**Background**

Builders of model cars and larger model aircraft need a strong standard-size RC servo: a small motor unit that turns a horn to the angle set by the receiver. It steers wheels or moves control surfaces. It competes at the cheap end of the hobby market, so cost matters in every piece. We expect to sell 30,000 a year.

**Goals**

- Stall torque 1.08 N m (11 kg cm) at 6 V.
- 60 degrees in 0.14 s at 6 V, unloaded.
- Lasting torque 0.36 N m, which is 1.8 kg on a 20 mm horn.
- 90 degrees of travel for pulses of 1 to 2 ms. Overrunning the travel must not wreck the angle sensing.
- An owner can replace a worn gear with hand tools.
- Mass 42 g, without the lead.

**Constraints**

- Supply 4.8 to 6 V from the receiver, at most 15 W at 6 V.
- The body drops into a tray opening of 41 x 20.5 mm. It hangs on four screws with rubber mounts that need 4.6 mm holes, 48.5 x 10 mm apart.
- The output axis lies on the centreline, 10 mm from the middle of the hole pattern.
- At most 31 mm below the mounting face and 50 mm in all, without the horn.
- Horns have the 25-tooth, 5.9 mm servo spline and an M3 screw.
- The lead reaches at least 230 mm and fits three 0.64 mm square pins at 2.54 mm pitch, in the order ground, supply, signal.
- -10 to 50 °C, drops of 0.5 m, and random vibration of 0.02 g²/Hz, as in a model car.
- The maker is a small-mechanism works. It has plastics and rubber moulding, presses, lathes, mills and gear cutting from module 0.3 up, and suppliers for die casting, sintering, sheet work, electronics and catalogue parts.

# The design

The tray fixes most of this servo. An opening of 41 x 20.5 mm allows a body of 39.9 x 19.8 mm, and with 1 mm walls I have 17.8 mm of width inside. Motor and gears both have to live in that width.

On a 20 mm horn the stall torque is a pull of 1.08 / 0.020 = 54 N, and the lasting torque is 18 N. The pull acts above the case, so the output shaft is bent as well as twisted.

**Getting 278 to 1 into 17.8 mm**

A brushed can motor 16 mm across and 19 mm long is about the largest round motor that fits. It turns at 23,000 rpm unloaded and gives 7.2 mN m at 3.2 A. That current at 6 V is 19 W, over the limit, so the board has to hold it to 2.5 A, where about 5.5 mN m is left. A brushless motor would run cooler, but it needs a dearer drive. I stand the motor on end with its shaft up. Lying down, it would need a bevel or worm stage to reach a vertical output.

With a gear efficiency of 0.71, the ratio has to be 1.08 / (0.0055 x 0.71) = 277. Three stages would be cheaper than four. But at module 0.3, our finest, a wheel that fits the width has about 56 teeth. Against 10-tooth pinions, three such stages give 5.6³ = 176. So it is four: 10:53, 10:50, 10:35 and 11:33, which make 278. At the required speed the motor turns 71.4 x 278 = 19,850 rpm, below its free speed.

The teeth grow with the torque: module 0.3 twice, then 0.4 and 0.5. The output wheel is 17.3 mm across and 4.2 mm thick. At its pitch radius of 8.25 mm, stall puts 1.08 / 0.00825 = 131 N on a tooth. With a form factor of 0.32, the root stress is 131 / (4.2 x 0.5 x 0.32) = 195 MPa. Acetal yields at about a third of that, so moulded gears are out. Free-cutting brass yields near 310 MPa and hobs quickly, so the first two wheels are C360. The output gear and the third wheel are 1.2 cm³ together. In brass they would bring the servo to 48 g, 6 g too much, and lighter brass gears would give up root strength. So these two are of 7075 aluminium, which yields near 500 MPa and saves 1.2 x (8.5 - 2.8) = 6.8 g. They are hard-anodised against wear, by an outside supplier. The skin grows outward by about 0.012 mm a face, so they are cut that much undersize, and the press-fit holes and the thread are plugged in the bath. The three pinions that run on pins are 42CrMo4 bar, bought tempered, because their teeth meet the load several times for each turn of the wheel. No later quench moves their bores. The motor pinion carries under 4 N and can be brass.

A pinion cut in one piece with its larger wheel leaves the hob no room to run out. So each steel pinion is a piece of its own. One end of its blank is turned down and the whole length is hobbed, which leaves stub teeth on that end, and these are pressed into a broached toothed hole in the wheel.

To save length, the gears share two axes between motor and output. The first and third gears turn on a centre pin, 11 mm from the output. The second turns on an outer pin, 9 mm further on and almost over the motor shaft. That outer pin cannot reach down to the deck, because the motor pinion is in the way. So the deck carries a small moulded bridge over the pinion, and the second wheel is a hat that stands over the bridge.

**Holding the shafts**

The cheapest output has one bearing in the roof and its lower end on the angle sensor's 3 mm plastic shaft. That shaft would then take the tooth load. I use two 6 x 10 x 2.5 ball bearings instead, 9.55 mm apart between centres. One sits in the roof. The other sits in a skirt under the output wheel, on a hollow post of the deck. The tooth pushes with 131 / cos 25° = 144 N, 2.55 mm above the lower bearing. The horn pulls with 54 N, about 5 mm above the upper one. At worst the two add up to about 120 N above and 135 N below, against a static rating of 218 N.

The pins are hardened needle rollers, 1.5 mm across. At stall the centre pin carries 131 N from the last stage and 54 N from the third, both pushing the same way. About 110 N ends up in the roof and 76 N at the foot. The third gear's bore begins to bear 3.85 mm above the edge of the foot's socket, so the pin bends at about 76 x 3.85 / 0.33 = 890 MPa. Soft wire would stay bent. In the roof, a brass bush of 3 x 2.6 mm spreads the load over the plastic. The pin is a slip fit, so the first gear comes out by hand.

**Reading and limiting the angle**

A potentiometer on the output axis reads the horn itself and costs less than a magnet and sensor chip. Its shaft passes up the hollow post into a nylon key in the output gear. The key grips the flats, so there is no play between gear and reading. A spring strap 0.3 mm thick holds the body. The body stands 0.2 mm proud of the screw bosses, so the strap is always bent against it.

The potentiometer covers 220 degrees, and the output has to stop before it does. A 2 mm steel pin in the output wheel meets two stops moulded into the top case, 90 degrees each way. At stall the pin presses with 1.08 / 0.0058 = 186 N. Each stop has a cradle that takes about 1.45 mm of the pin's width over a height of 2.6 mm, so the plastic sees 186 / (1.45 x 2.6) = 49 MPa.

**Case, board and lead**

An aluminium middle would shed heat better, but it has twice the density of filled nylon and would need machined seats. At 30,000 a year three moulds are worth having, so the case is three mouldings in PA6-GF30. They part at 5 and 27 mm above the floor. Four 2 x 30 screws enter from below and form their threads in the top case, with their heads sunk in corner recesses.

One board, 30.8 x 17.2 mm, lies under the motor and is soldered straight to its two tags. A peg under the deck enters a hole in the motor's face, takes its torque and sets its polarity, and silicone beds the can against vibration. Three thin wires with a loop join the potentiometer, so they can be soldered with the board outside. The flat lead leaves through a rubber grommet that the bottom cover squeezes onto it. It ends in a bought three-way plug.

**Putting it together**

The first gear slides in over the rim, 1.5 mm above its place, and drops between four ribs that centre it for its pin. Both pins follow. From below come potentiometer, strap and motor. From above come the second gear, the output at mid travel, the third gear, the upper bearing and the top case. If the output is half a turn out, its stop pin blocks the third gear, so the error shows at once. Board, grommet, cover and screws close it.

For a worn gear, the owner takes out four screws and lifts the train out in reverse. A new motor means two solder joints and peeling the silicone.

**Check against the brief**

- Stall torque: not proven. 5.5 mN m x 278 x 0.71 = 1.09 N m is 1% over, on a guessed efficiency. The efficiency is to be tested, and if it is lower, the motor must give more torque per amp, which costs speed.
- Speed: open. It takes about 0.12 s at the motor's free speed, which leaves 0.02 s for gear drag, starting and braking. These have to be worked out. If they take longer, the motor needs a lighter rotor or the gears less drag, because a faster winding would give less torque per amp.
- Lasting torque: not shown, as the winding's temperature is still to be calculated and tested. It needs 0.36 / (278 x 0.71) = 1.8 mN m from the motor. On the line through 5.5 mN m at 2.5 A and 7.2 at 3.2 A, that takes about 1 A, or 1.9 W in a winding of 1.9 ohms. At 2.5 A the winding takes 12 W, so after 2 s of stall the firmware falls back to 1 A, which holds about 0.37 N m; 0.65 A would give only about 0.2 N m, less than the lasting torque. The limit must rise further if the gears prove less than 0.71 efficient; if a test at 50 °C shows that the winding, whose resistance grows as it warms, cannot stand that current, the motor needs a better path for its heat, which may cost mass.
- Travel and overrun: the mechanism meets the travel, with 90 degrees each way to the stops where 45 are needed. The stops lie inside the sensor's 220, but the 49 MPa on them is for a steady push. Whether they survive a blow at full speed must be worked out before release. Matching 90 degrees to the pulses is left to the firmware and is to be tested.
- Gear replacement: met for the four gears above the deck. The motor pinion is pressed on its shaft, so it is replaced with the motor, which takes a soldering iron. The buyer has yet to say if that is a hand tool.
- Mass: undecided, 48 - 6.8 = about 41 g against 42 without wires, thanks to the two aluminium gears. That is too near the limit for an estimate, so a finished servo has to be weighed. The two gears cost more than brass ones, and as their skin is harder than the tempered pinions, the wear of both has to be tested.
- Power: to be tested. 6 V x 2.5 A = 15 W is right at the limit, and the board's own 10 mA comes on top. So the firmware, which is not part of this design, must hold the motor just under 2.5 A. Running at 4.8 V is to be tested too.
- Tray, holes and axis: met, with 39.9 x 19.8 mm in 41 x 20.5, and 4.6 mm holes 48.5 x 10 mm apart, their middle 10 mm from the axis. The grommet stands out 6 mm, so the lead end has to be tipped through the opening first.
- Height: met, 28 mm of 31 below the mounting face and 43.8 mm of 50 in all.
- Horn and plug interfaces: met, with 25 teeth on 5.9 mm, an M3 thread, and three contacts for 0.64 mm pins at 2.54 mm, wired in the order asked. Lead: met, about 260 mm against 230.
- Temperature, drop and vibration: to be tested.
- Cost: kept down by the choices above, but not costed.

Some weak spots stay open. There is no slip clutch, so a crash goes into the teeth, and I have to ask the buyer about that. The brass flanks are heavily loaded at stall and will bed in. The aluminium flanks are loaded about as heavily, and their hard skin may crack instead. The contact stress of both needs a sum, and wider faces if it is too high. I expect about 0.9 degrees of play at the horn when new. The stops have no buffer and rely on the controller braking first; the blow may call for one. The seams have no seals, so the servo is not waterproof.

design.py (build123d, millimetres) builds the pieces and their assembly, and ends with product, the parts list, where each made piece names the folder of its shop programs. Its other words: bodies: what moves as one, the first standing still; joins: how the copies of a body hold; joints: a tree, each at 0 in the pose drawn; stops: copies that meet at the end of a range; couples: gears, screws, belts and cables; cables: drawn only; order: each copy with the way it comes from, and how far; show: about six seconds of the product at work; stands: false if it is held, hung or bolted down; mounted: what a wall, door or bench holds; part_of: the larger machine; yearly: how many are made in a year; spec: the ratings, loads, sizes and flows of such a product; drives: what moves each axis; tools: tool points with their payload; tolerances: datums, sizes and fits that matter, by piece. Part 1 of 2:

FILE: design.py
"""Standard-size digital RC servo: three-piece case, four spur stages, ball-raced 25-tooth output."""
import functools
import math
from collections import namedtuple

from build123d import *


# Case, outside. The case pieces have their origin under the middle of the bottom cover.
LENGTH = 39.9
WIDTH = 19.8
CORNER_R = 0.8
EDGE_R = 0.3
Z_LOW_SEAM = 5.0
Z_SEAM = 27.0
Z_EAR = 28.0
Z_SHOULDER = 36.7
Z_CROWN = 38.7
Z_BOSS = 40.2
Z_TIP = 43.8
DRAFT = 0.5
COVER_DRAFT = 1.0
EAR_SPAN = 55.6
EAR_THICK = 2.5
EAR_TIP_WIDTH = 19.4
EAR_CORNER_R = 1.2
EAR_COVE_R = 0.7
SCALLOP_R = 4.6
SCALLOP_DEPTH = 1.5
MOUNT_PITCH = (48.5, 10.0)  # standard-size servo tray
MOUNT_D = 4.6
MOUNT_CHAMFER = 0.7  # underneath
CROWN_WIDTH = 17.6
CROWN_DRAFT = 4.0
CROWN_EDGE_R = 0.2
CROWN_BLEND_R = 1.0
RAMP_X = -16.1  # foot of the 45 degree ramp
STEP_D = 19.8
BOSS_D = (13.0, 11.2)
SHAFT_HOLE_D = 6.3
LABEL_X = -7.9
LABEL = (10.2, 16.0, 0.2)
LABEL_R = 0.6
LABEL_PLAY = 0.2
LABEL_RECESS = 0.25
NOTCH_FROM = (15.6, 5.6)  # corner recesses for the screw heads
NOTCH_DEPTH = 1.6
FOOT_BEVEL = 18.0  # the cover's sides lean in between the recesses

# Case, inside
WALL = 1.0
ROOF = 1.2  # gear deck and roof
FLOOR = 1.0
RIB = 0.9
FIT = 0.05  # play of lips and pockets, a side
LEAD_IN = 0.3
LIP_HEIGHT = 1.0
LIP_DRAFT = 3.0
KEY_TONGUE = 3.0  # height of the cover's tongues at the lead; the wrong way round they meet the motor's ribs
SHUT_DRAFT = 4.0  # faces where the mould's halves meet
SIDE_LIP = (11.0, 14.5)  # from, to along x; gear 1 slides in between them
SCREW_AT = (17.75, 7.7)
SCREW_BOSS_R = 1.95
SCREW_D = 2.0
SCREW_HEAD = (3.5, 1.3)  # JIS B 1111 pan head
SCREW_HOLE_D = 2.2
SCREW_PILOT_D = 1.6  # 0.8 d for glass-filled nylon
CASE_SCREW_LENGTH = 30.0
CASE_SCREW_THREAD = 8.0
CASE_PILOT_DEPTH = 8.5
Z_DECK = 25.3  # the gear deck is sunk below the seam
Z_UNDER_DECK = Z_DECK - ROOF
DECK_RIB = 1.3  # height
Z_CEILING = Z_CROWN - ROOF
Z_UNDER_SHOULDER = Z_SHOULDER - ROOF
Z_PINS_MEET = 16.0  # the core pins of the long screw holes meet here

# Gear train, 278 : 1 in all. Pinions are shifted out and wheels in; the backlash comes off the teeth of (pinion, wheel).
Stage = namedtuple("Stage", "module pinion wheel shift angle backlash")
Gear = namedtuple("Gear", "module teeth shift angle backlash")
STAGE_1 = Stage(0.3, 10, 53, 0.4, 20, (0, 0.06))
STAGE_2 = Stage(0.3, 10, 50, 0.4, 20, (0, 0.06))
STAGE_3 = Stage(0.4, 10, 35, 0.2, 25, (0.01, 0.05))
STAGE_4 = Stage(0.5, 11, 33, 0.2, 25, (0.015, 0.015))
TOOTH_CHAMFER = 0.15
STUB_HEIGHT = 0.4  # teeth left on a pinion's spigot, above the root
STUB_CLEAR = 0.15  # the wheel's hole keeps off the pinion's roots
STUB_PRESS = 0.04  # across the stub teeth


def centres(stage):
    return stage.module * (stage.pinion + stage.wheel) / 2


def pinion_of(stage):
    return Gear(stage.module, stage.pinion, stage.shift, stage.angle, stage.backlash[0])


def wheel_of(stage):
    return Gear(stage.module, stage.wheel, -stage.shift, stage.angle, stage.backlash[1])


X_OUTPUT = 10.0
X_CENTRE = X_OUTPUT - centres(STAGE_4)
X_OUTER = X_CENTRE - centres(STAGE_3)
X_MOTOR = X_CENTRE - centres(STAGE_1)

PIN_D = 1.5  # the gear pins are DIN 5402-3 needle rollers, whose length is +0 / -0.27
PIN_BORE = 1.52
CENTRE_PIN_LENGTH = 15.8
OUTER_PIN_LENGTH = 8.8
Z_CENTRE_PIN_TOP = 37.7
Z_OUTER_PIN_TOP = 37.5
PIN_END_PLAY = 0.2  # over the longest pin
PIN_SLIP = 0.01  # the centre pin draws out by hand and frees gear 1
PIN_PRESS = 0.015  # the outer pin stays in the bridge
PIN_BOSS_D = 3.6
PIN_BOSS_CHAMFER = 0.4  # the outer pin's boss in the top case keeps off the teeth of gear 3
BUSH_D = 3.0  # spreads the centre pin's 110 N in the top case
BUSH_PRESS = 0.03
BUSH_BOSS = (5.4, 0.3)  # diameter, how far the bush stands out of it
THRUST_PAD = 0.2
RUN = 0.05  # grease film at a thrust face
END_PLAY = 0.15
FACE_GAP = 0.5  # between gears that overlap: twice what they can float together
NEST = (5.8, 0.3)  # four ribs centre gear 1 for its pin: x from the pin, gap to the teeth
WHEEL_1_FACE = 1.0
WHEEL_1_RECESS = (13.0, 0.3)  # underneath
WHEEL_2_FACE = 1.2
HAT = (9.4, 8.3)  # outside, inside
HAT_TOP = 1.3
PINION_2_SPIGOT = 1.6
WHEEL_3_FACE = 2.4
WHEEL_3_RECESS = (10.5, 0.9)  # on top; the bush reaches down into it
PINION_3_SPIGOT = 1.7
OUTPUT_FACE = 4.2
MOTOR_PINION_FACE = 1.6
Z_GEAR_1 = Z_DECK + THRUST_PAD + RUN
Z_WHEEL_2 = Z_GEAR_1 + WHEEL_1_FACE + FACE_GAP
Z_GEAR_3 = Z_WHEEL_2 + WHEEL_2_FACE + FACE_GAP  # underside of its pinion and of the output wheel
Z_HAT = Z_GEAR_3 + OUTPUT_FACE  # top of gear 2's hat and of the output wheel
Z_WHEEL_3 = Z_HAT + FACE_GAP
Z_GEARS_TOP = Z_WHEEL_3 + WHEEL_3_FACE
Z_PINION_2 = Z_HAT - PINION_2_SPIGOT
Z_BUSH = Z_WHEEL_3 + PINION_3_SPIGOT + END_PLAY
Z_MOTOR_PINION = Z_DECK
PINION_1_FACE = Z_GEAR_3 - RUN - Z_GEAR_1 - WHEEL_1_FACE
PINION_2_FACE = Z_GEARS_TOP - Z_HAT
PINION_3_FACE = Z_WHEEL_3 - Z_GEAR_3
HAT_HEIGHT = Z_HAT - Z_WHEEL_2
BUSH_LENGTH = Z_CENTRE_PIN_TOP + PIN_END_PLAY - Z_BUSH
BRIDGE_D = 7.8
BRIDGE_BACK = -9.6  # its leg ends here, clear of gear 1
GEAR_1_LIFT = Z_SEAM + FIT - Z_GEAR_1  # it slides in over the rim, and drops into its nest
Z_UNDER_BRIDGE = Z_GEAR_1 + GEAR_1_LIFT + WHEEL_1_FACE + FIT

# Output
TRAVEL = 90.0  # each way to the stops; pulses of 1 to 2 ms use half of it
BEARING = (6.0, 10.0, 2.5)  # MR106, static rating 218 N; at stall the lower one takes 135 N and the upper 120
BEARING_EDGE = 0.15
BEARING_PRESS = 0.006  # the lower bearing in the gear
BEARING_SLIP = 0.02  # on the post and in the top case
JOURNAL_SLIP = 0.01  # the upper bearing slides on after gear 3
BEARING_PLAY = 0.15  # along the shaft
Z_OUTPUT = Z_WHEEL_2  # the end of the skirt that holds the lower bearing
Z_UPPER_BEARING = 36.6
SKIRT_D = 11.6
SEAT_RELIEF = (8.8, 0.15)  # clears the upper bearing's inner ring
HOLLOW_D = 8.0  # over the lower bearing
COLLAR_D = 6.7
POST_D = BEARING[0] - BEARING_SLIP
POST_FLAT = 2.6  # clears gear 1
POST_BORE = 3.3
SPLINE_D = 5.9  # 25T servo spline
SPLINE_TEETH = 25
SPLINE_VEE = 90.0  # between the flanks of a groove
SPLINE_LAND = 0.1  # at the tips
SPLINE_LENGTH = 3.8
SPLINE_CHAMFER = 0.3
NECK = (5.2, 0.6)  # relief under the spline
HORN_THREAD = (3.0, 0.5, 5.0)  # M3 horn screw: diameter, pitch, depth
HORN_DRILL = (2.5, 6.5)
HORN_COUNTERSINK_D = 3.4
STOP_PIN = (2.0, 6.0)
STOP_PIN_DEPTH = 2.8  # in the wheel
STOP_KNURL_D = 2.08  # where it stands in the wheel
STOP_PIN_R = 5.8
STOP_BLOCK = (4.5, 5.2)  # a box tied to roof and side wall: length, its inner face from the middle
STOP_WALL = 1.4
STOP_CRADLE = (1.05, 0.45)
STOP_CLEAR = 0.4  # above the output wheel
KEY = (5.2, 3.3, 2.0)
KEY_R = 1.1
KEY_FLAT = 0.4  # room for the gate's vestige
KEY_PRESS = 0.06  # in the gear
KEY_GRIP = 0.03  # on the potentiometer's flats, so that the angle is read without play
Z_KEY = 31.9
Z_STOP_PIN = Z_HAT - STOP_PIN_DEPTH

# Motor; its origin is the middle of its front face
MOTOR_D = 16.0
MOTOR_LENGTH = 19.0
MOTOR_BOSS_D = 5.0
MOTOR_BOSS = (0.9, 2.4)  # front, rear
MOTOR_SHAFT = (1.5, 2.8)  # diameter, length in front
MOTOR_KNURL_D = 1.58
MOTOR_TAG = (1.4, 0.3, 2.4)
MOTOR_TAG_Y = 5.6
MOTOR_HOLE = (5.5, 1.6)  # y, diameter: the one hole in its face, over the plus tag
MOTOR_PEG = (1.5, 0.9)  # clocks the motor, sets its polarity and takes its torque
MOTOR_RIB = (4.0, 2.0)  # y, depth: two ribs down the end wall steady the can
MOTOR_SEAT_PLAY = 0.12  # room for the adhesive
MOTOR_SEAT_NOSE = (-1.5, 4.0)  # corner of the seat's cross wall
MOTOR_SEAT_CORE = (-15.0, 8.1, 1.0)  # x, y, diameter: cores out the seat's thick corners
ARMATURE = (11.0, 11.0)

# Potentiometer; its origin is the middle of its front face
POT = (10.0, 11.6, 5.0)
POT_R = 1.5
POT_SHAFT = (3.0, 9.6)
POT_FLATS = (1.5, 2.0)  # across, length
POT_TAG = (1.0, 0.3, 2.0)
POT_TAG_Y = 4.4
POT_RIB = (7.0, 3.0)  # length, height
RETAINER = (17.4, 5.5, 0.3)  # a spring strap across the potentiometer's back
RETAINER_PITCH = 13.6  # of its two screws
RETAINER_SET = 0.2  # the potentiometer stands proud of the bosses by so much; the screws are tightened to 0.12 N m
RETAINER_CHEEK = (1.5, 1.5)  # two ribs keep it from turning: depth from the end wall, height past the strap's seat
RETAINER_SCREW_LENGTH = 5.0
RETAINER_BOSS_D = 4.0
RETAINER_SCREWS_X = [X_OUTPUT + side * RETAINER_PITCH / 2 for side in (-1, 1)]
Z_POT_BACK = Z_UNDER_DECK - POT[2]
Z_SEATS = Z_POT_BACK + RETAINER_SET  # where the motor's seat and the retainer's bosses end

# Board, lead and plug
BOARD = (30.8, 17.2, 0.8)
BOARD_R = 1.0
BOARD_BOSS_HOLE = 5.6
BOARD_TAG_HOLE = 1.8
BOARD_RIBS_X = (-3.0, 13.0)
BOARD_RIB_Y = 7.9
BOARD_PLAY = 0.2
Z_BOARD = Z_LOW_SEAM - BOARD_PLAY  # its upper face; the parts hang below
PITCH = 2.54
LEAD_PADS = [(7.8, k * PITCH) for k in (-1, 0, 1)]  # ground, supply, signal
LEAD_HOLE = 0.9
POT_PADS = [(X_OUTPUT + k * 2.0, 6.9) for k in (-1, 0, 1)]  # 3.3 V, wiper, ground
POT_HOLE = 0.7
WIRE_D = 1.2
POT_WIRE_D = 0.8
POT_LOOP = (2.4, -2.0)  # radius of its bends, y of its turn
Z_LEAD = 6.7
LEAD_BEND_R = 3.8
LEAD_TURN_R = 5.0  # the lead, 260 long, lies coiled behind the case
COIL_R = 8.5
COIL_PITCH = 5.5
COIL_TURNS = 4
COIL_Y = 22.0
GROMMET_NECK = (5.4, 2 * (Z_LEAD - Z_LOW_SEAM))
GROMMET_FLANGE = (7.0, 5.2, 1.0)
GROMMET_TIP = (5.6, 3.2, 6.0)
GROMMET_R = 0.8
GROMMET_SLOT = (3 * WIRE_D, WIRE_D - 0.1)  # grips the lead
GROMMET_SQUEEZE = 0.4  # the cover presses the neck onto the lead
PLUG = (14.0, 7.9, 2.5)  # JR servo plug, 2.54 pitch
PLUG_HEEL = (4.8, 8.3, 2.7)
X_COIL = LENGTH / 2 + GROMMET_TIP[2] + LEAD_TURN_R
PLUG_AT = (X_COIL - COIL_TURNS * COIL_PITCH, COIL_Y + 10)
PLUG_LATCH = 8.0  # from the heel
CONTACT = (11.0, 1.5)

UP = (Align.CENTER, Align.CENTER, Align.MIN)
DOWN = (Align.CENTER, Align.CENTER, Align.MAX)
CORNERS = [(sx * SCREW_AT[0], sy * SCREW_AT[1]) for sx in (-1, 1) for sy in (-1, 1)]


def lean(height, angle=DRAFT):
    return height * math.tan(math.radians(angle))


def level(z):
    return Plane.XY.offset(z)


def drafted(plan, height, angle=DRAFT):
    """A level sketch extruded up or down, its sides leaning in by the draft."""
    solids = []
    for face in plan.faces():
        block = Solid.extrude(face, (0, 0, height))
        sides = [f for f in block.faces() if abs(f.normal_at().Z) < 0.5]
        solids.append(block.draft(sides, Plane(face.center(), z_dir=(0, 0, math.copysign(1, height))), angle))
    return solids


def core_pin(x, y, tip_d, z_root, z_tip, angle=DRAFT):
    """A round hole or boss with draft, narrowest at its tip."""
    height = abs(z_tip - z_root)
    return Solid.make_cone(tip_d / 2 + lean(height, angle), tip_d / 2, height, Plane((x, y, z_root), z_dir=(0, 0, math.copysign(1, z_tip - z_root))))


def mouth(x, y, d, z, into, size=LEAD_IN):
    """The 45 degree lead-in of a hole whose mouth lies at z."""
    return Solid.make_cone(d / 2 + size, d / 2 - size / 2, 1.5 * size, Plane((x, y, z), z_dir=(0, 0, into)))


def turned(points):
    """A half section (radius, height), to be revolved about z."""
    with BuildSketch(Plane.XZ) as section:
        Polygon(*points, align=None)
    return section.sketch


# ---------------------------------------------------------------- case

def case_plan(z):
    with BuildSketch(level(z)) as plan:
        RectangleRounded(LENGTH, WIDTH, CORNER_R)
    return plan.sketch


def corner_blocks(z, x, y, radius):
    """The four corners beyond x and y, rounded toward the middle."""
    with BuildSketch(level(z)) as plan:
        with GridLocations(2 * x + 8, 2 * y + 8, 2, 2):
            RectangleRounded(8, 8, radius)
    return plan.sketch


def room_plan(z):
    """The inside of the case, less the four screw bosses."""
    with BuildSketch(level(z)) as plan:
        Rectangle(LENGTH - 2 * WALL, WIDTH - 2 * WALL)
        add(corner_blocks(0, SCREW_AT[0] - SCREW_BOSS_R, SCREW_AT[1] - SCREW_BOSS_R, SCREW_BOSS_R), mode=Mode.SUBTRACT)
        fillet([v for v in plan.vertices() if abs(v.X) > LENGTH / 2 - WALL - 0.01 or abs(v.Y) > WIDTH / 2 - WALL - 0.01], EDGE_R)
    return plan.sketch


def crown_plan(z, inset, x_from):
    """The label deck and the round step about the output."""
    with BuildSketch(level(z)) as plan:
        with Locations((X_OUTPUT, 0)):
            Circle(STEP_D / 2 - inset)
            Rectangle(X_OUTPUT - x_from, CROWN_WIDTH - 2 * inset, align=(Align.MAX, Align.CENTER))
        fillet([v for v in plan.vertices() if 0 < v.X < X_OUTPUT and abs(v.Y) > 1], CROWN_BLEND_R)
    return plan.sketch


def ramp(x_foot, z_foot):
    """All that lies beyond a 45 degree ramp."""
    with BuildSketch(Plane.XZ) as side:
        Polygon((x_foot - 3, z_foot - 3), (x_foot + 4, z_foot + 4), (x_foot - 3, z_foot + 4), align=None)
    return side.sketch


def crown():
    z_foot = Z_SHOULDER - EDGE_R
    with BuildPart() as deck:
        add(drafted(crown_plan(z_foot, 0, RAMP_X - 1), Z_CROWN - z_foot, CROWN_DRAFT))
        extrude(ramp(RAMP_X, Z_SHOULDER), WIDTH, both=True, mode=Mode.SUBTRACT)
        fillet([e for e in deck.edges() if e.center().Z > Z_SHOULDER and (e.bounding_box().min.Z > Z_CROWN - 0.01 or e.center().X < LABEL_X)], CROWN_EDGE_R)
        with BuildSketch(Plane.YZ.offset(X_OUTPUT)):  # coves along the deck's sides
            y_side = CROWN_WIDTH / 2 - lean(2 * EDGE_R, CROWN_DRAFT) - 0.01
            with Locations((0, Z_SHOULDER)):
                Rectangle(2 * (y_side + EDGE_R), 2 * EDGE_R)
            with Locations([(side * (y_side + EDGE_R), Z_SHOULDER + EDGE_R) for side in (-1, 1)]):
                Circle(EDGE_R, mode=Mode.SUBTRACT)
        extrude(amount=RAMP_X + 2 * EDGE_R - X_OUTPUT)
        add(drafted(case_plan(Z_EAR), Z_BOSS - Z_EAR, COVER_DRAFT), mode=Mode.INTERSECT)
    return deck.part


def crown_room():
    with BuildPart() as room:
        add(drafted(crown_plan(Z_UNDER_SHOULDER, WALL + 0.1, RAMP_X - 1), Z_CEILING - Z_UNDER_SHOULDER, COVER_DRAFT))
        extrude(ramp(RAMP_X + WALL * math.sqrt(2), Z_SHOULDER), WIDTH, both=True, mode=Mode.SUBTRACT)
    return room.part


def gear_room():
    """The inside of the top case, less its two travel stops."""
    with BuildPart() as room:
        add(drafted(room_plan(Z_SEAM), Z_UNDER_SHOULDER - Z_SEAM))
        add(crown_room())
        with BuildSketch(level(Z_CEILING), mode=Mode.PRIVATE) as plan:
            x_touch = X_OUTPUT - STOP_PIN[0] / 2 + lean(Z_CEILING - Z_STOP_PIN - STOP_PIN[1])
            (length, y), (radius, depth) = STOP_BLOCK, STOP_CRADLE
            with Locations((x_touch + depth, y)):
                Rectangle(length, WIDTH / 2 - WALL + EDGE_R - y, align=(Align.MAX, Align.MIN))
            with Locations((x_touch + depth - STOP_WALL, y + STOP_WALL)):
                Rectangle(length - STOP_WALL - WALL, WIDTH / 2, align=(Align.MAX, Align.MIN), mode=Mode.SUBTRACT)
            with Locations((x_touch + radius, STOP_PIN_R)):
                Circle(radius, mode=Mode.SUBTRACT)
            mirror(about=Plane.XZ)
        add(drafted(plan.sketch, Z_HAT + STOP_CLEAR - Z_CEILING), mode=Mode.SUBTRACT)
    return room.part


def ears():
    z_top = Z_EAR + EAR_THICK
    inset = lean(EAR_THICK + EAR_COVE_R, COVER_DRAFT) + 0.01
    with BuildPart() as air:  # over the ears, coved into the end walls and round their corners
        with BuildSketch(level(z_top)):
            Rectangle(2 * EAR_SPAN, 2 * WIDTH)
            RectangleRounded(LENGTH - 2 * inset, WIDTH - 2 * inset, CORNER_R - inset, mode=Mode.SUBTRACT)
        extrude(amount=EAR_THICK)
        fillet(air.faces().sort_by(Axis.Z)[0].inner_wires()[0].edges(), EAR_COVE_R)
    half = [(EAR_SPAN / 2, -EAR_TIP_WIDTH / 2), (EAR_SPAN / 2, EAR_TIP_WIDTH / 2), (LENGTH / 2, WIDTH / 2), (-LENGTH / 2, WIDTH / 2)]
    with BuildPart() as plate:
        with BuildSketch(level(Z_EAR), mode=Mode.PRIVATE) as plan:
            Polygon(*half, *[(-x, -y) for x, y in half], align=None)
            fillet([v for v in plan.vertices() if abs(v.X) > LENGTH / 2 + 1], EAR_CORNER_R)
            with GridLocations(EAR_SPAN + 2 * (SCALLOP_R - SCALLOP_DEPTH), 0, 2, 1):
                Circle(SCALLOP_R, mode=Mode.SUBTRACT)
            fillet([v for v in plan.vertices() if abs(v.X) > EAR_SPAN / 2 - 0.01 and abs(v.Y) < SCALLOP_R], EDGE_R)
        add(drafted(plan.sketch, EAR_THICK + EAR_COVE_R, COVER_DRAFT))
        add(air.part, mode=Mode.SUBTRACT)
        with Locations((0, 0, Z_EAR)):
            with GridLocations(*MOUNT_PITCH, 2, 2):
                Cylinder(MOUNT_D / 2, EAR_THICK, align=UP, mode=Mode.SUBTRACT)
                Cone(MOUNT_D / 2 + MOUNT_CHAMFER, MOUNT_D / 2, MOUNT_CHAMFER, align=UP, mode=Mode.SUBTRACT)
    return plate.part


@functools.cache
def make_top_case():
    seat_d = BEARING[1] + BEARING_SLIP
    z_seat = Z_UPPER_BEARING + BEARING[2] + BEARING_PLAY
    z_socket = Z_GEARS_TOP + END_PLAY
    with BuildPart() as top:
        add(drafted(case_plan(Z_EAR), Z_SHOULDER - Z_EAR, COVER_DRAFT))
        fillet(top.edges().group_by(Axis.Z)[-1], EDGE_R)
        extrude(case_plan(Z_SEAM), Z_EAR - Z_SEAM)
        add(ears())
        add(crown())
        with Locations((X_OUTPUT, 0, Z_CROWN)):
            Cone(BOSS_D[0] / 2, BOSS_D[1] / 2, Z_BOSS - Z_CROWN, align=UP)
        fillet(top.edges().group_by(Axis.Z)[-1], CROWN_EDGE_R)
        with BuildSketch(level(Z_CROWN)):
            with Locations((LABEL_X, 0)):
                RectangleRounded(LABEL[0] + 2 * LABEL_PLAY, LABEL[1] + 2 * LABEL_PLAY, LABEL_R + LABEL_PLAY)
        extrude(amount=-LABEL_RECESS, mode=Mode.SUBTRACT)
        add(gear_room(), mode=Mode.SUBTRACT)
        # bearing seat
        add(core_pin(X_OUTPUT, 0, seat_d + 2 * ROOF, Z_CEILING, Z_UPPER_BEARING, LIP_DRAFT))
        with Locations((X_OUTPUT, 0, Z_UPPER_BEARING)):
            Cylinder(seat_d / 2, z_seat - Z_UPPER_BEARING, align=UP, mode=Mode.SUBTRACT)
            Cylinder(SEAT_RELIEF[0] / 2, z_seat + SEAT_RELIEF[1] - Z_UPPER_BEARING, align=UP, mode=Mode.SUBTRACT)
            Cylinder(SHAFT_HOLE_D / 2, Z_BOSS - Z_UPPER_BEARING, align=UP, mode=Mode.SUBTRACT)
        add(mouth(X_OUTPUT, 0, seat_d, Z_UPPER_BEARING, 1), mode=Mode.SUBTRACT)
        # seat of the centre pin's bush, and socket of the outer pin
        for x, boss_d, hole_d, z_mouth, z_pin, lead in ((X_CENTRE, BUSH_BOSS[0], BUSH_D - BUSH_PRESS, Z_BUSH + BUSH_BOSS[1], Z_CENTRE_PIN_TOP, BEARING_EDGE),
                                                        (X_OUTER, PIN_BOSS_D, PIN_BORE, z_socket, Z_OUTER_PIN_TOP, 0.2)):
            add(core_pin(x, 0, boss_d, Z_CEILING, z_mouth, LIP_DRAFT))
            with Locations((x, 0, z_mouth)):
                Cylinder(hole_d / 2, z_pin + PIN_END_PLAY - z_mouth, align=UP, mode=Mode.SUBTRACT)
            add(mouth(x, 0, hole_d, z_mouth, 1, lead), mode=Mode.SUBTRACT)
        chamfer(top.faces().filter_by(Plane.XY).sort_by_distance((X_OUTER, 0, z_socket))[0].outer_wire().edges(), PIN_BOSS_CHAMFER)
        # pilot holes for the case screws
        for x, y in CORNERS:
            add(core_pin(x, y, SCREW_PILOT_D - 2 * lean(CASE_PILOT_DEPTH) + FIT, Z_SEAM, Z_SEAM + CASE_PILOT_DEPTH), mode=Mode.SUBTRACT)
            add(mouth(x, y, SCREW_PILOT_D, Z_SEAM, 1, 0.2), mode=Mode.SUBTRACT)
    return top.part


def pinion_window():
    """The room round the motor's front boss and pinion, up to the bridge."""
    with BuildPart() as room:
        with Locations((X_MOTOR, 0, Z_UNDER_DECK)):
            Cylinder((MOTOR_BOSS_D + FIT) / 2, ROOF, align=UP)
        add(core_pin(X_MOTOR, 0, MOTOR_BOSS_D + FIT - 2 * lean(Z_UNDER_BRIDGE - Z_DECK, SHUT_DRAFT), Z_DECK, Z_UNDER_BRIDGE, SHUT_DRAFT))
    return room.part


def bridge():
    """Carries the outer pin over the motor pinion; open toward gear 1."""
    z_top = Z_PINION_2 - RUN
    roof_d = MOTOR_BOSS_D + FIT - 2 * lean(z_top - Z_DECK, SHUT_DRAFT)
    with BuildPart() as tower:
        with BuildSketch(level(Z_DECK), mode=Mode.PRIVATE) as plan:
            with Locations((X_OUTER, 0)):
                Circle(BRIDGE_D / 2)
            with Locations((BRIDGE_BACK, 0)):
                Rectangle(BRIDGE_D, 2 * BRIDGE_D, align=(Align.MIN, Align.CENTER), mode=Mode.SUBTRACT)
        add(drafted(plan.sketch, z_top - THRUST_PAD - Z_DECK, COVER_DRAFT))
        add(core_pin(X_MOTOR, 0, roof_d, Z_DECK, z_top, SHUT_DRAFT))
    return tower.part


def lead_notch():
    """The notch for the grommet, seen along x."""
    wide, high = GROMMET_NECK
    with BuildSketch(Plane.YZ.offset(LENGTH / 2 - 2 * WALL)) as notch:
        with Locations((0, Z_LOW_SEAM)):
            Trapezoid(wide + lean(high, SHUT_DRAFT), high, 90 - SHUT_DRAFT, align=(Align.CENTER, Align.MIN))
        fillet(notch.vertices().group_by(Axis.Y)[-1], EDGE_R)
    return notch.sketch


def post():
    """Carries the lower bearing; its flat faces gear 1, and the teeth push the other way."""
    top = Z_OUTPUT + BEARING[2]
    with BuildPart() as stem:
        add(core_pin(X_OUTPUT, 0, COLLAR_D, Z_DECK, Z_OUTPUT))
        with Locations((X_OUTPUT, 0, Z_OUTPUT)):
            Cylinder(POST_D / 2, BEARING[2], align=UP)
        chamfer(stem.edges().group_by(Axis.Z)[-1], LEAD_IN)
        with BuildSketch(level(top), mode=Mode.PRIVATE) as plan:
            with Locations((X_OUTPUT - POST_FLAT + lean(top - Z_DECK), 0)):
                Rectangle(2 * WALL, COLLAR_D, align=(Align.MAX, Align.CENTER))
        add(drafted(plan.sketch, Z_DECK - top), mode=Mode.SUBTRACT)
    return stem.part


def post_bore():
    return core_pin(X_OUTPUT, 0, POST_BORE, Z_UNDER_DECK, Z_OUTPUT + BEARING[2])


def lower_screw_holes():
    return [core_pin(x, y, SCREW_HOLE_D - 2 * FIT, Z_LOW_SEAM, Z_PINS_MEET) for x, y in CORNERS]


@functools.cache
def make_middle_case():
    inner_x, inner_y = LENGTH / 2 - WALL, WIDTH / 2 - WALL
    seat_d = MOTOR_D + MOTOR_SEAT_PLAY
    deep = Z_UNDER_DECK - Z_LOW_SEAM
    with BuildPart() as middle:
        add(drafted(case_plan(Z_LOW_SEAM), Z_SEAM - Z_LOW_SEAM))
        add(drafted(room_plan(Z_LOW_SEAM), deep), mode=Mode.SUBTRACT)
        add(drafted(room_plan(Z_SEAM), Z_DECK - Z_SEAM), mode=Mode.SUBTRACT)
        # motor seat, and the ribs below it
        with BuildSketch(level(Z_UNDER_DECK), mode=Mode.PRIVATE) as plan:
            x, y = MOTOR_SEAT_NOSE
            Polygon((-inner_x, -inner_y), (x - inner_y + y, -inner_y), (x, -y), (x, y), (x - inner_y + y, inner_y), (-inner_x, inner_y), align=None)
        add(drafted(plan.sketch, Z_SEATS - Z_UNDER_DECK))
        with BuildSketch(level(Z_UNDER_DECK), mode=Mode.PRIVATE) as plan:
            with Locations([(-inner_x - EDGE_R, side * MOTOR_RIB[0]) for side in (-1, 1)]):
                Rectangle(MOTOR_RIB[1] + EDGE_R, RIB + 2 * lean(deep), align=(Align.MIN, Align.CENTER))
        z_ribs = Z_LOW_SEAM + LIP_HEIGHT + LEAD_IN
        add(drafted(plan.sketch, z_ribs - Z_UNDER_DECK))
        # bosses for the centre pin and the retainer's screws; between them lies the potentiometer
        with BuildSketch(level(Z_UNDER_DECK), mode=Mode.PRIVATE) as plan:
            with Locations(((X_CENTRE - RETAINER_BOSS_D / 2 + inner_x) / 2, 0)):
                Rectangle(inner_x - X_CENTRE + RETAINER_BOSS_D / 2, RETAINER_BOSS_D)
            with Locations((X_OUTPUT, 0)):
                Rectangle(POT[0] + 2 * FIT, POT[1], mode=Mode.SUBTRACT)
        add(drafted(plan.sketch, Z_SEATS - Z_UNDER_DECK))
        add(core_pin(X_MOTOR, 0, seat_d, z_ribs, Z_UNDER_DECK), mode=Mode.SUBTRACT)
        x, y, core_d = MOTOR_SEAT_CORE
        add([core_pin(x, side * y, core_d, Z_SEATS, Z_UNDER_DECK) for side in (-1, 1)], mode=Mode.SUBTRACT)
        peg_r, peg_end = MOTOR_PEG[0] / 2, Z_UNDER_DECK - MOTOR_PEG[1]
        with Locations((X_MOTOR, MOTOR_HOLE[0], peg_end + LEAD_IN)):
            Cylinder(peg_r, MOTOR_PEG[1] - LEAD_IN, align=UP)
            Cone(peg_r - LEAD_IN, peg_r, LEAD_IN, align=DOWN)
        for x in RETAINER_SCREWS_X:
            add(core_pin(x, 0, SCREW_PILOT_D - FIT, Z_SEATS, Z_UNDER_DECK + EDGE_R), mode=Mode.SUBTRACT)
            add(mouth(x, 0, SCREW_PILOT_D, Z_SEATS, 1, 0.2), mode=Mode.SUBTRACT)
        # ribs beside the potentiometer, and cheeks beside the retainer
        with BuildSketch(level(Z_UNDER_DECK), mode=Mode.PRIVATE) as plan:
            with Locations([(X_OUTPUT, side * (POT[1] / 2 + FIT + WALL / 2)) for side in (-1, 1)]):
                Rectangle(POT_RIB[0], WALL)
        add(drafted(plan.sketch, -POT_RIB[1], COVER_DRAFT))
        with BuildSketch(level(Z_UNDER_DECK), mode=Mode.PRIVATE) as plan:
            with Locations([(inner_x, side * (RETAINER[1] / 2 + FIT + WALL / 2)) for side in (-1, 1)]):
                Rectangle(RETAINER_CHEEK[0], WALL, align=(Align.MAX, Align.CENTER))
        add(drafted(plan.sketch, Z_POT_BACK - RETAINER_CHEEK[1] - Z_UNDER_DECK))
        # ribs that hold the board down
        with BuildSketch(level(Z_UNDER_DECK), mode=Mode.PRIVATE) as plan:
            with Locations([(x, side * (inner_y + BOARD_RIB_Y) / 2) for x in BOARD_RIBS_X for side in (-1, 1)]):
                Rectangle(RIB + 2 * lean(deep), inner_y - BOARD_RIB_Y + 2 * lean(deep) + 2 * FIT)
        add(drafted(plan.sketch, -deep))
        # lips that locate the top case, on pads that rise from the deck
        for z, height, grow in ((Z_DECK, Z_SEAM - Z_DECK, lean(Z_SEAM - Z_DECK, LIP_DRAFT) + 2 * FIT), (Z_SEAM, LIP_HEIGHT, 0)):
            with BuildSketch(level(z), mode=Mode.PRIVATE) as plan:
                with GridLocations(sum(SIDE_LIP), 2 * (inner_y - FIT) - RIB, 2, 2):
                    Rectangle(SIDE_LIP[1] - SIDE_LIP[0] + 2 * grow, RIB + 2 * grow)
                with GridLocations(2 * (inner_x - FIT) - RIB, 0, 2, 1):
                    Rectangle(RIB + 2 * grow, 2 * (SCREW_AT[1] - SCREW_BOSS_R - WALL - EDGE_R + grow))
            add(drafted(plan.sketch, height, LIP_DRAFT))
        # ribs on the deck: the nest of gear 1, and stays from the post to the walls
        with BuildSketch(level(Z_DECK), mode=Mode.PRIVATE) as plan:
            y_end = math.sqrt((tip_radius(wheel_of(STAGE_1)) + NEST[1] + WALL / 2) ** 2 - NEST[0] ** 2)
            with Locations((X_CENTRE, 0)):
                with GridLocations(2 * NEST[0], y_end + inner_y, 2, 2):
                    SlotCenterToCenter(inner_y - y_end, WALL, rotation=90)
            with Locations((X_OUTPUT - WALL / 2, 0)):
                Rectangle(WALL, WIDTH - WALL, align=(Align.MIN, Align.CENTER))
                Rectangle(inner_x - X_OUTPUT + WALL / 2, WALL, align=(Align.MIN, Align.CENTER))
        add(drafted(plan.sketch, DECK_RIB, LIP_DRAFT))
        # post for the lower bearing
        add(post())
        add(post_bore(), mode=Mode.SUBTRACT)
        # bridge, thrust pad and pin sockets
        add(bridge())
        add(pinion_window(), mode=Mode.SUBTRACT)
        add(core_pin(X_CENTRE, 0, PIN_BOSS_D, Z_DECK, Z_DECK + THRUST_PAD, LIP_DRAFT))
        for x, hole_d, z_foot, z_mouth in ((X_CENTRE, PIN_D + PIN_SLIP, Z_CENTRE_PIN_TOP - CENTRE_PIN_LENGTH, Z_DECK + THRUST_PAD),
                                           (X_OUTER, PIN_D - PIN_PRESS, Z_OUTER_PIN_TOP - OUTER_PIN_LENGTH, Z_PINION_2 - RUN)):
            with Locations((x, 0, z_foot)):
                Cylinder(hole_d / 2, z_mouth - z_foot, align=UP, mode=Mode.SUBTRACT)
            add(mouth(x, 0, hole_d, z_mouth, -1), mode=Mode.SUBTRACT)
        # screw holes, cored from both ends, and the notch for the lead
        add(lower_screw_holes(), mode=Mode.SUBTRACT)
        add([core_pin(x, y, SCREW_HOLE_D - 2 * FIT, Z_SEAM, Z_PINS_MEET) for x, y in CORNERS], mode=Mode.SUBTRACT)
        extrude(lead_notch(), 3 * WALL, mode=Mode.SUBTRACT)
    return middle.part


def cover_screw_holes():
    return [core_pin(x, y, SCREW_HOLE_D, Z_LOW_SEAM, NOTCH_DEPTH) for x, y in CORNERS]


@functools.cache
def make_bottom_cover():
    inner_x, inner_y = LENGTH / 2 - WALL, WIDTH / 2 - WALL
    boss_y = SCREW_AT[1] - SCREW_BOSS_R
    with BuildPart() as cover:
        add(drafted(case_plan(Z_LOW_SEAM), NOTCH_DEPTH - Z_LOW_SEAM, COVER_DRAFT))
        add(drafted(cover.faces().sort_by(Axis.Z)[0], -NOTCH_DEPTH, FOOT_BEVEL))
        add(drafted(room_plan(Z_LOW_SEAM), FLOOR - Z_LOW_SEAM, COVER_DRAFT), mode=Mode.SUBTRACT)
        # recesses for the screw heads, and the steps over them
        with BuildSketch(level(FLOOR), mode=Mode.PRIVATE) as plan:
            add(corner_blocks(0, NOTCH_FROM[0] - WALL, NOTCH_FROM[1] - WALL, SCREW_BOSS_R + WALL))
            Rectangle(2 * inner_x + WALL, 2 * inner_y + WALL, mode=Mode.INTERSECT)
        add(drafted(plan.sketch, NOTCH_DEPTH + WALL - FLOOR, LIP_DRAFT))
        add(drafted(corner_blocks(0, *NOTCH_FROM, SCREW_BOSS_R), NOTCH_DEPTH, LIP_DRAFT), mode=Mode.SUBTRACT)
        add(cover_screw_holes(), mode=Mode.SUBTRACT)
        # ledges under the board
        with BuildSketch(level(FLOOR), mode=Mode.PRIVATE) as plan:
            with Locations([(x, side * (inner_y + BOARD_RIB_Y) / 2) for x in BOARD_RIBS_X for side in (-1, 1)]):
                Rectangle(WALL, inner_y - BOARD_RIB_Y + 4 * FIT)
        add(drafted(plan.sketch, Z_BOARD - BOARD[2] - FLOOR, COVER_DRAFT))
        # tongues that locate the cover in the middle case
        x_tongue, reach = inner_x - FIT - RIB / 2, boss_y - 2 * FIT - EDGE_R
        beside = reach - GROMMET_FLANGE[0] / 2 - 2 * FIT
        for end, tall in ((-1, LIP_HEIGHT), (1, KEY_TONGUE)):
            for z, height, wide, draft in ((FLOOR, Z_LOW_SEAM - FLOOR, RIB + 4 * FIT, DRAFT), (Z_LOW_SEAM, tall, RIB, COVER_DRAFT)):
                with BuildSketch(level(z), mode=Mode.PRIVATE) as plan:
                    with Locations([(end * x_tongue, side * (reach - beside / 2)) for side in (-1, 1)]):
                        Rectangle(wide, beside + wide - RIB)
                add(drafted(plan.sketch, height, draft))
    return cover.part


def make_label():
    with BuildPart() as label:
        with BuildSketch():
            RectangleRounded(LABEL[0], LABEL[1], LABEL_R)
        extrude(amount=LABEL[2])
    return label.part


# ---------------------------------------------------------------- gears

def tip_radius(gear):
    return gear.module * (gear.teeth / 2 + 1 + gear.shift)


def root_radius(gear):
    return gear.module * (gear.teeth / 2 - 1.25 + gear.shift)


def base_radius(gear):
    return gear.module * gear.teeth / 2 * math.cos(math.radians(gear.angle))


def stub_radius(gear):
    return round(root_radius(gear) + STUB_HEIGHT, 1)


def pilot_diameter(gear):
    """The drilled hole in the wheel that takes this pinion."""
    return round(2 * (root_radius(gear) + STUB_CLEAR) - 0.1, 1)


def half_tooth(gear, radius, thinner=0):
    """Half the angle that an involute tooth takes at a radius."""
    alpha = math.radians(gear.angle)
    there = math.acos(min(1, base_radius(gear) / radius))
    thick = gear.module * (math.pi / 2 + 2 * gear.shift * math.tan(alpha)) - gear.backlash - thinner
    return thick / (gear.module * gear.teeth) + math.tan(alpha) - alpha - math.tan(there) + there


def polar(radius, angle):
    return radius * math.cos(angle), radius * math.sin(angle)


def tooth_gaps(gear):
    """The gaps between the teeth; a tooth stands on +x."""
    module, teeth = gear.module, gear.teeth
    root, tip, middle = root_radius(gear), tip_radius(gear) + 0.02, math.pi / teeth
    start = max(root, base_radius(gear))
    radii = [start + (tip - start) * k / 4 for k in range(5)]
    with BuildSketch() as gap:
        with BuildLine():
            for way in (-1, 1):
                flank = [polar(r, way * (middle - half_tooth(gear, r))) for r in radii]
                Spline(*flank)
                Line(flank[-1], (tip + module, 0))
                if root < start:
                    Line(polar(root, way * (middle - half_tooth(gear, start))), flank[0])
            foot = middle - half_tooth(gear, start)
            ThreePointArc(polar(root, -foot), (root, 0), polar(root, foot))
        make_face()
    with BuildSketch() as gaps:
        with PolarLocations(0, teeth, 180 / teeth):
            add(gap.sketch)
    return gaps.sketch


def stub_outline(gear):
    """The broached hole that grips a pinion's stub teeth."""
    inner, outer = root_radius(gear) + STUB_CLEAR, stub_radius(gear) - STUB_PRESS / 2
    side = [(r, half_tooth(gear, r, STUB_PRESS)) for r in (inner, (inner + outer) / 2, outer)]
    tooth = [(r, -a) for r, a in side] + side[::-1]
    return [polar(r, a + 2 * math.pi * k / gear.teeth) for k in range(gear.teeth) for r, a in tooth]


def rim(gear, z0, z1):
    """The outside of a toothed blank, chamfered at both faces."""
    r, c = tip_radius(gear), TOOTH_CHAMFER
    return [(r - c, z0), (r, z0 + c), (r, z1 - c), (r - c, z1)]


def wheel(section, gear, face, pinion):
    with BuildPart() as part:
        revolve(turned(section), Axis.Z)
        extrude(tooth_gaps(gear), face, mode=Mode.SUBTRACT)
        with BuildSketch():
            Polygon(*stub_outline(pinion), align=None)
        extrude(amount=max(z for _, z in section), mode=Mode.SUBTRACT)
    return part.part


def recessed_wheel(gear, face, recess, pinion):
    """The recess lies in the face at z = 0."""
    hole, (across, depth) = pilot_diameter(pinion) / 2, recess
    return wheel([(hole, depth), (across / 2, depth), (across / 2, 0), *rim(gear, 0, face), (hole, face)], gear, face, pinion)


def pin_bore(length, entry):
    """The bore's half section from z = length down to 0, with its lead-in at the end z = entry."""
    r = PIN_BORE / 2
    return [(r + LEAD_IN, length), (r, length - LEAD_IN), (r, 0)] if entry else [(r, length), (r, LEAD_IN), (r + LEAD_IN, 0)]


def pinion(gear, spigot, face, spigot_first=False):
    """From the spigot's end at z = 0 to the end of the full teeth. The pin enters at the teeth, unless the spigot goes first."""
    r, stub, c, length = tip_radius(gear), stub_radius(gear), TOOTH_CHAMFER, spigot + face
    outside = [(stub - LEAD_IN, 0), (stub, LEAD_IN), (stub, spigot), (r, spigot), (r, length - c), (r - c, length)]
    with BuildPart() as part:
        revolve(turned([*outside, *pin_bore(length, 0 if spigot_first else length)]), Axis.Z)
        extrude(tooth_gaps(gear), length, mode=Mode.SUBTRACT)
    return part.part


def make_motor_pinion():
    gear, bore = pinion_of(STAGE_1), MOTOR_SHAFT[0] / 2
    with BuildPart() as part:
        revolve(turned([(bore, LEAD_IN), (bore + LEAD_IN, 0), *rim(gear, 0, MOTOR_PINION_FACE), (bore, MOTOR_PINION_FACE)]), Axis.Z)
        extrude(tooth_gaps(gear), MOTOR_PINION_FACE, mode=Mode.SUBTRACT)
    return part.part


def make_first_wheel():
    return recessed_wheel(wheel_of(STAGE_1), WHEEL_1_FACE, WHEEL_1_RECESS, pinion_of(STAGE_2))


def make_first_pinion():
    return pinion(pinion_of(STAGE_2), WHEEL_1_FACE, PINION_1_FACE)


def make_second_wheel():
    gear, mate, c = wheel_of(STAGE_2), pinion_of(STAGE_3), TOOTH_CHAMFER
    outside, inside, height = HAT[0] / 2, HAT[1] / 2, HAT_HEIGHT
    hole = pilot_diameter(mate) / 2
    section = [(inside, 0), *rim(gear, 0, WHEEL_2_FACE), (outside, WHEEL_2_FACE), (outside, height - c), (outside - c, height),
               (hole, height), (hole, height - HAT_TOP), (inside, height - HAT_TOP)]
    return wheel(section, gear, WHEEL_2_FACE, mate)


def make_second_pinion():
    return pinion(pinion_of(STAGE_3), PINION_2_SPIGOT, PINION_2_FACE, spigot_first=True)


def make_third_wheel():
    return recessed_wheel(wheel_of(STAGE_3), WHEEL_3_FACE, WHEEL_3_RECESS, pinion_of(STAGE_4))


def make_third_pinion():
    return pinion(pinion_of(STAGE_4), PINION_3_SPIGOT, PINION_3_FACE)


def make_pin_bush():
    r, c = BUSH_D / 2, TOOTH_CHAMFER
    with BuildPart() as bush:
        revolve(turned([(r - c, 0), (r, c), (r, BUSH_LENGTH - LEAD_IN), (r - LEAD_IN, BUSH_LENGTH), *pin_bore(BUSH_LENGTH, 0)]), Axis.Z)
    return bush.part


# heights on the output gear, from the end of its skirt
OUTPUT_LENGTH = Z_TIP - Z_OUTPUT
OUTPUT_WHEEL = (Z_GEAR_3 - Z_OUTPUT, Z_HAT - Z_OUTPUT)
OUTPUT_FLOOR = Z_KEY - Z_OUTPUT
OUTPUT_SHOULDER = Z_UPPER_BEARING - Z_OUTPUT
OUTPUT_SPLINE = OUTPUT_LENGTH - SPLINE_LENGTH
JOURNAL_D = BEARING[0] - JOURNAL_SLIP
RECESS_D = BEARING[1] - BEARING_PRESS


def spline_vee():
    """One groove of the spline, on +x: from the corner of one tooth through the root to the next."""
    x, y = polar(SPLINE_D / 2, math.pi / SPLINE_TEETH - SPLINE_LAND / SPLINE_D)
    return [(x, -y), (x - y / lean(1, SPLINE_VEE / 2), 0), (x, y)]


def make_output_gear():
    gear, c = wheel_of(STAGE_4), TOOTH_CHAMFER
    (under, over), floor, shoulder, spline = OUTPUT_WHEEL, OUTPUT_FLOOR, OUTPUT_SHOULDER, OUTPUT_SPLINE
    neck, seat, crest = spline - NECK[1], BEARING[2], SPLINE_D / 2
    thread, drilled = OUTPUT_LENGTH - HORN_THREAD[2], OUTPUT_LENGTH - HORN_DRILL[1]
    section = [(0, floor), (HOLLOW_D / 2, floor), (HOLLOW_D / 2, seat), (RECESS_D / 2, seat), (RECESS_D / 2, LEAD_IN), (RECESS_D / 2 + LEAD_IN, 0),
               (SKIRT_D / 2 - c, 0), (SKIRT_D / 2, c), (SKIRT_D / 2, under), *rim(gear, under, over), (COLLAR_D / 2, over), (COLLAR_D / 2, shoulder), (JOURNAL_D / 2, shoulder),
               (JOURNAL_D / 2, neck - LEAD_IN), (JOURNAL_D / 2 - LEAD_IN, neck), (NECK[0] / 2, neck), (NECK[0] / 2, spline), (crest, spline),
               (crest, OUTPUT_LENGTH - SPLINE_CHAMFER), (crest - SPLINE_CHAMFER, OUTPUT_LENGTH),
               (HORN_COUNTERSINK_D / 2, OUTPUT_LENGTH), (HORN_THREAD[0] / 2, OUTPUT_LENGTH - (HORN_COUNTERSINK_D - HORN_THREAD[0]) / 2),
               (HORN_THREAD[0] / 2, thread), (HORN_DRILL[0] / 2, thread), (HORN_DRILL[0] / 2, drilled), (0, drilled - lean(HORN_DRILL[0] / 2, 20))]
    with BuildPart() as output:
        revolve(turned(section), Axis.Z)
        extrude(tooth_gaps(gear), over, mode=Mode.SUBTRACT)
        with BuildSketch(level(spline)):
            with PolarLocations(0, SPLINE_TEETH):
                Polygon(*spline_vee(), (SPLINE_D, 0), align=None)
        extrude(amount=SPLINE_LENGTH, mode=Mode.SUBTRACT)
        with BuildSketch(level(floor)):  # pocket for the key
            RectangleRounded(KEY[0], KEY[1], KEY_R)
        extrude(amount=KEY[2], mode=Mode.SUBTRACT)
        with Locations((STOP_PIN_R, 0, over)):
            Cylinder(STOP_PIN[0] / 2, STOP_PIN_DEPTH, align=DOWN, mode=Mode.SUBTRACT)
    return output.part


def make_pot_key():
    with BuildPart() as key:
        with BuildSketch():
            RectangleRounded(KEY[0] + KEY_PRESS, KEY[1] + KEY_PRESS, KEY_R + KEY_PRESS / 2)
            with Locations((KEY_FLAT - KEY[0] / 2, 0)):
                Rectangle(WALL, KEY[1], align=(Align.MAX, Align.CENTER), mode=Mode.SUBTRACT)
        extrude(amount=KEY[2])
        chamfer(key.edges().group_by(Axis.Z)[-1], LEAD_IN)
        Box(POT_SHAFT[0] + 2 * FIT, POT_FLATS[0] - KEY_GRIP, KEY[2], align=UP, mode=Mode.SUBTRACT)
        chamfer(key.faces().sort_by(Axis.Z)[0].inner_wires()[0].edges(), LEAD_IN)
    return key.part


# ---------------------------------------------------------------- small made pieces

def make_retainer():
    with BuildPart() as plate:
        with BuildSketch():
            RectangleRounded(RETAINER[0], RETAINER[1], WALL / 2)
            with GridLocations(RETAINER_PITCH, 0, 2, 1):
                Circle(SCREW_HOLE_D / 2, mode=Mode.SUBTRACT)
        extrude(amount=RETAINER[2])
    return plate.part


def make_grommet():
    """The lead runs along x; the origin lies in the case's outer face."""
    wide, high, thick = GROMMET_FLANGE
    with BuildPart() as grommet:
        with BuildSketch(Plane.YZ):
            RectangleRounded(wide, high, GROMMET_R)
        with BuildSketch(Plane.YZ.offset(GROMMET_TIP[2])):
            RectangleRounded(GROMMET_TIP[0], GROMMET_TIP[1], GROMMET_R)
        loft()
        with BuildSketch(Plane.YZ):
            RectangleRounded(GROMMET_NECK[0], GROMMET_NECK[1] + GROMMET_SQUEEZE, EDGE_R)
        extrude(amount=-WALL - FIT)
        with BuildSketch(Plane.YZ.offset(-WALL - FIT)):
            RectangleRounded(wide, high, GROMMET_R)
        extrude(amount=-thick)
        with BuildSketch(Plane.YZ):
            SlotOverall(*GROMMET_SLOT)
        extrude(amount=GROMMET_TIP[2], both=True, mode=Mode.SUBTRACT)
    return grommet.part


def make_board():
    """Parts side up; it is fitted upside down, so its y is the case's -y."""
    with BuildPart() as board:
        with BuildSketch():
            RectangleRounded(BOARD[0], BOARD[1], BOARD_R)
            for d, places in ((BOARD_BOSS_HOLE, [(X_MOTOR, 0)]), (BOARD_TAG_HOLE, [(X_MOTOR, -MOTOR_TAG_Y), (X_MOTOR, MOTOR_TAG_Y)]), (LEAD_HOLE, LEAD_PADS), (POT_HOLE, POT_PADS)):
                with Locations([(x, -y) for x, y in places]):
                    Circle(d / 2, mode=Mode.SUBTRACT)
        extrude(amount=BOARD[2])
    return board.part

# ---------------------------------------------------------------- bought pieces

def make_motor():
    r, boss, shaft = MOTOR_D / 2, MOTOR_BOSS_D / 2, MOTOR_SHAFT[0] / 2 + 0.03
    back, bore = -MOTOR_LENGTH, ARMATURE[0] / 2 + 0.3
    section = [(shaft, MOTOR_BOSS[0]), (boss - 0.3, MOTOR_BOSS[0]), (boss, MOTOR_BOSS[0] - 0.3), (boss, 0), (r - 0.4, 0), (r, -0.4), (r, back + 0.3), (r - 0.3, back),
               (boss, back), (boss, back - MOTOR_BOSS[1] + 0.5), (boss - 0.5, back - MOTOR_BOSS[1]), (0, back - MOTOR_BOSS[1]), (0, back - 1.5),
               (shaft, back - 1.5), (shaft, back + 1.2), (bore, back + 1.2), (bore, -1), (shaft, -1)]
    with BuildPart() as can:
        revolve(turned(section), Axis.Z)
        with Locations([(0, side * MOTOR_TAG_Y, back) for side in (-1, 1)]):
            Box(*MOTOR_TAG, align=DOWN)
        with Locations((0, MOTOR_HOLE[0], 0)):
            Cylinder(MOTOR_HOLE[1] / 2, 2, align=DOWN, mode=Mode.SUBTRACT)
    return can.part


def make_motor_rotor():
    # armature and commutator are plain rounds, and the knurl is drawn at its crests
    shaft, knurl = MOTOR_SHAFT[0] / 2, MOTOR_KNURL_D / 2
    core, end = ARMATURE[0] / 2, -MOTOR_LENGTH - 1.4
    section = [(0, MOTOR_SHAFT[1]), (knurl - 0.15, MOTOR_SHAFT[1]), (knurl, MOTOR_SHAFT[1] - 0.15), (knurl, MOTOR_BOSS[0] + 0.2), (shaft, MOTOR_BOSS[0] + 0.2),
               (shaft, -1.1), (1.6, -1.1), (1.6, -2.5), (core, -2.5), (core, -2.5 - ARMATURE[1]), (1.6, -2.5 - ARMATURE[1]), (1.6, 1.3 - MOTOR_LENGTH),
               (shaft, 1.3 - MOTOR_LENGTH), (shaft, end), (0, end)]
    with BuildPart() as rotor:
        revolve(turned(section), Axis.Z)
    return rotor.part


def make_potentiometer():
    bore = POT_SHAFT[0] / 2 + 0.03
    with BuildPart() as body:
        with BuildSketch():
            RectangleRounded(POT[0], POT[1], POT_R)
        extrude(amount=-POT[2])
        chamfer(body.edges().group_by(Axis.Z)[-1], LEAD_IN)
        revolve(turned([(0, 0), (bore, 0), (bore, -1.5), (4.2, -1.5), (4.2, -3.1), (0, -3.1)]), Axis.Z, mode=Mode.SUBTRACT)
        with Locations([(k * PITCH, POT_TAG_Y, -POT[2]) for k in (-1, 0, 1)]):
            Box(*POT_TAG, align=DOWN)
    return body.part


def make_potentiometer_shaft():
    r, length = POT_SHAFT[0] / 2, POT_SHAFT[1]
    with BuildPart() as shaft:
        revolve(turned([(0, length), (r - LEAD_IN, length), (r, length - LEAD_IN), (r, -1.55), (4.0, -1.55), (4.0, -3.05), (0, -3.05)]), Axis.Z)
        with Locations([(0, side * (POT_FLATS[0] + r) / 2, length) for side in (-1, 1)]):
            Box(2 * r, r, POT_FLATS[1], align=DOWN, mode=Mode.SUBTRACT)
    return shaft.part


def make_inner_ring():
    bore, width, e = BEARING[0] / 2, BEARING[2], BEARING_EDGE
    land = bore + 0.3 * (BEARING[1] / 2 - bore)
    with BuildPart() as ring:
        revolve(turned([(bore + e, 0), (land, 0), (land, width), (bore + e, width), (bore, width - e), (bore, e)]), Axis.Z)
    return ring.part


def make_outer_ring():
    # balls, cage and shields are one ring with the outer race
    bore, outside, width, e = BEARING[0] / 2, BEARING[1] / 2, BEARING[2], BEARING_EDGE
    land, cage = outside - 0.3 * (outside - bore), bore + 0.3 * (outside - bore) + 0.03
    with BuildPart() as ring:
        revolve(turned([(cage, e), (land, e), (land, 0), (outside - e, 0), (outside, e), (outside, width - e), (outside - e, width),
                        (land, width), (land, width - e), (cage, width - e)]), Axis.Z)
    return ring.part


def make_roller(d, length):
    with BuildPart() as pin:
        Cylinder(d / 2, length, align=UP)
        chamfer(pin.edges().filter_by(GeomType.CIRCLE), 0.1 * d)
    return pin.part


def make_stop_pin():
    # the knurl is drawn at its crests
    r, knurl, length = STOP_PIN[0] / 2, STOP_KNURL_D / 2, STOP_PIN[1]
    with BuildPart() as pin:
        revolve(turned([(0, 0), (r - 0.2, 0), (knurl, LEAD_IN), (knurl, STOP_PIN_DEPTH), (r, STOP_PIN_DEPTH), (r, length - 0.2), (r - 0.2, length), (0, length)]), Axis.Z)
    return pin.part


def make_screw(length, thread):
    """A thread-forming pan-head screw with a cross recess; the shank points to -z."""
    head, high, r = SCREW_HEAD[0] / 2, SCREW_HEAD[1], SCREW_D / 2
    with BuildPart() as screw:
        Cylinder(head, high, align=UP)
        fillet(screw.edges().group_by(Axis.Z)[-1], 0.6 * high)
        Cylinder(0.85 * r, length - thread / 2, align=DOWN)
        revolve(turned([(0, thread - length), (r, thread - length), (r, 0.5 - length), (0.7 * r, -length), (0, -length)]), Axis.Z)
        for plane in (Plane.XZ, Plane.YZ):
            with BuildSketch(plane):
                Polygon((-0.4, 0.2), (0.4, 0.2), (1.1, high), (-1.1, high), align=None)
            extrude(amount=0.25, both=True, mode=Mode.SUBTRACT)
    return screw.part


def make_plug():
    """The wires enter at the origin and the mouth lies toward -x."""
    length, wide, thick = PLUG
    with BuildPart() as housing:
        with BuildSketch(Plane.YZ) as front:
            Rectangle(wide, thick)
            chamfer(front.vertices().group_by(Axis.Y)[-1], 0.5)
        extrude(amount=-length)
        Box(*PLUG_HEEL, align=(Align.MAX, Align.CENTER, Align.CENTER))
        with GridLocations(0, PITCH, 1, 3):
            Box(length - 1, CONTACT[1] + 2 * FIT, CONTACT[1] + 2 * FIT, align=(Align.MAX, Align.CENTER, Align.CENTER), mode=Mode.SUBTRACT)
            Box(length, 1, 1, align=(Align.MAX, Align.CENTER, Align.CENTER), mode=Mode.SUBTRACT)
            with Locations((-PLUG_LATCH, 0, 0)):  # latch windows
                Box(2, CONTACT[1], thick, align=DOWN, mode=Mode.SUBTRACT)
    return housing.part


def make_contact():
    length, side = CONTACT
    with BuildPart() as contact:
        Box(length, side, side, align=(Align.MIN, Align.CENTER, Align.CENTER))
        Box(0.6 * length, 0.7, 0.7, align=(Align.MIN, Align.CENTER, Align.CENTER), mode=Mode.SUBTRACT)  # takes a 0.64 square pin
        with Locations((PLUG[0] - 1 - PLUG_LATCH, 0, -side / 2)):  # lance
            Box(1.4, 0.8, 0.3, align=DOWN)
    return contact.part


# ---------------------------------------------------------------- assembly

def meshed(turn, stage, toward):
    """The angle of a stage's pinion, which lies in the direction `toward` from its wheel."""
    return toward + 180 + 180 / stage.pinion - (turn - toward) * stage.wheel / stage.pinion


TURN_3 = meshed(0, STAGE_4, 180) % 360
TURN_2 = meshed(TURN_3, STAGE_3, 180) % 360
TURN_1 = meshed(TURN_2, STAGE_2, 0) % 360
TURN_MOTOR = meshed(TURN_1, STAGE_1, 180) % 360

if __name__ == "__main__":
    case_screw, contact = make_screw(CASE_SCREW_LENGTH, CASE_SCREW_THREAD), make_contact()
    retainer_screw = make_screw(RETAINER_SCREW_LENGTH, RETAINER_SCREW_LENGTH)
    z_plug = PLUG_HEEL[2] / 2
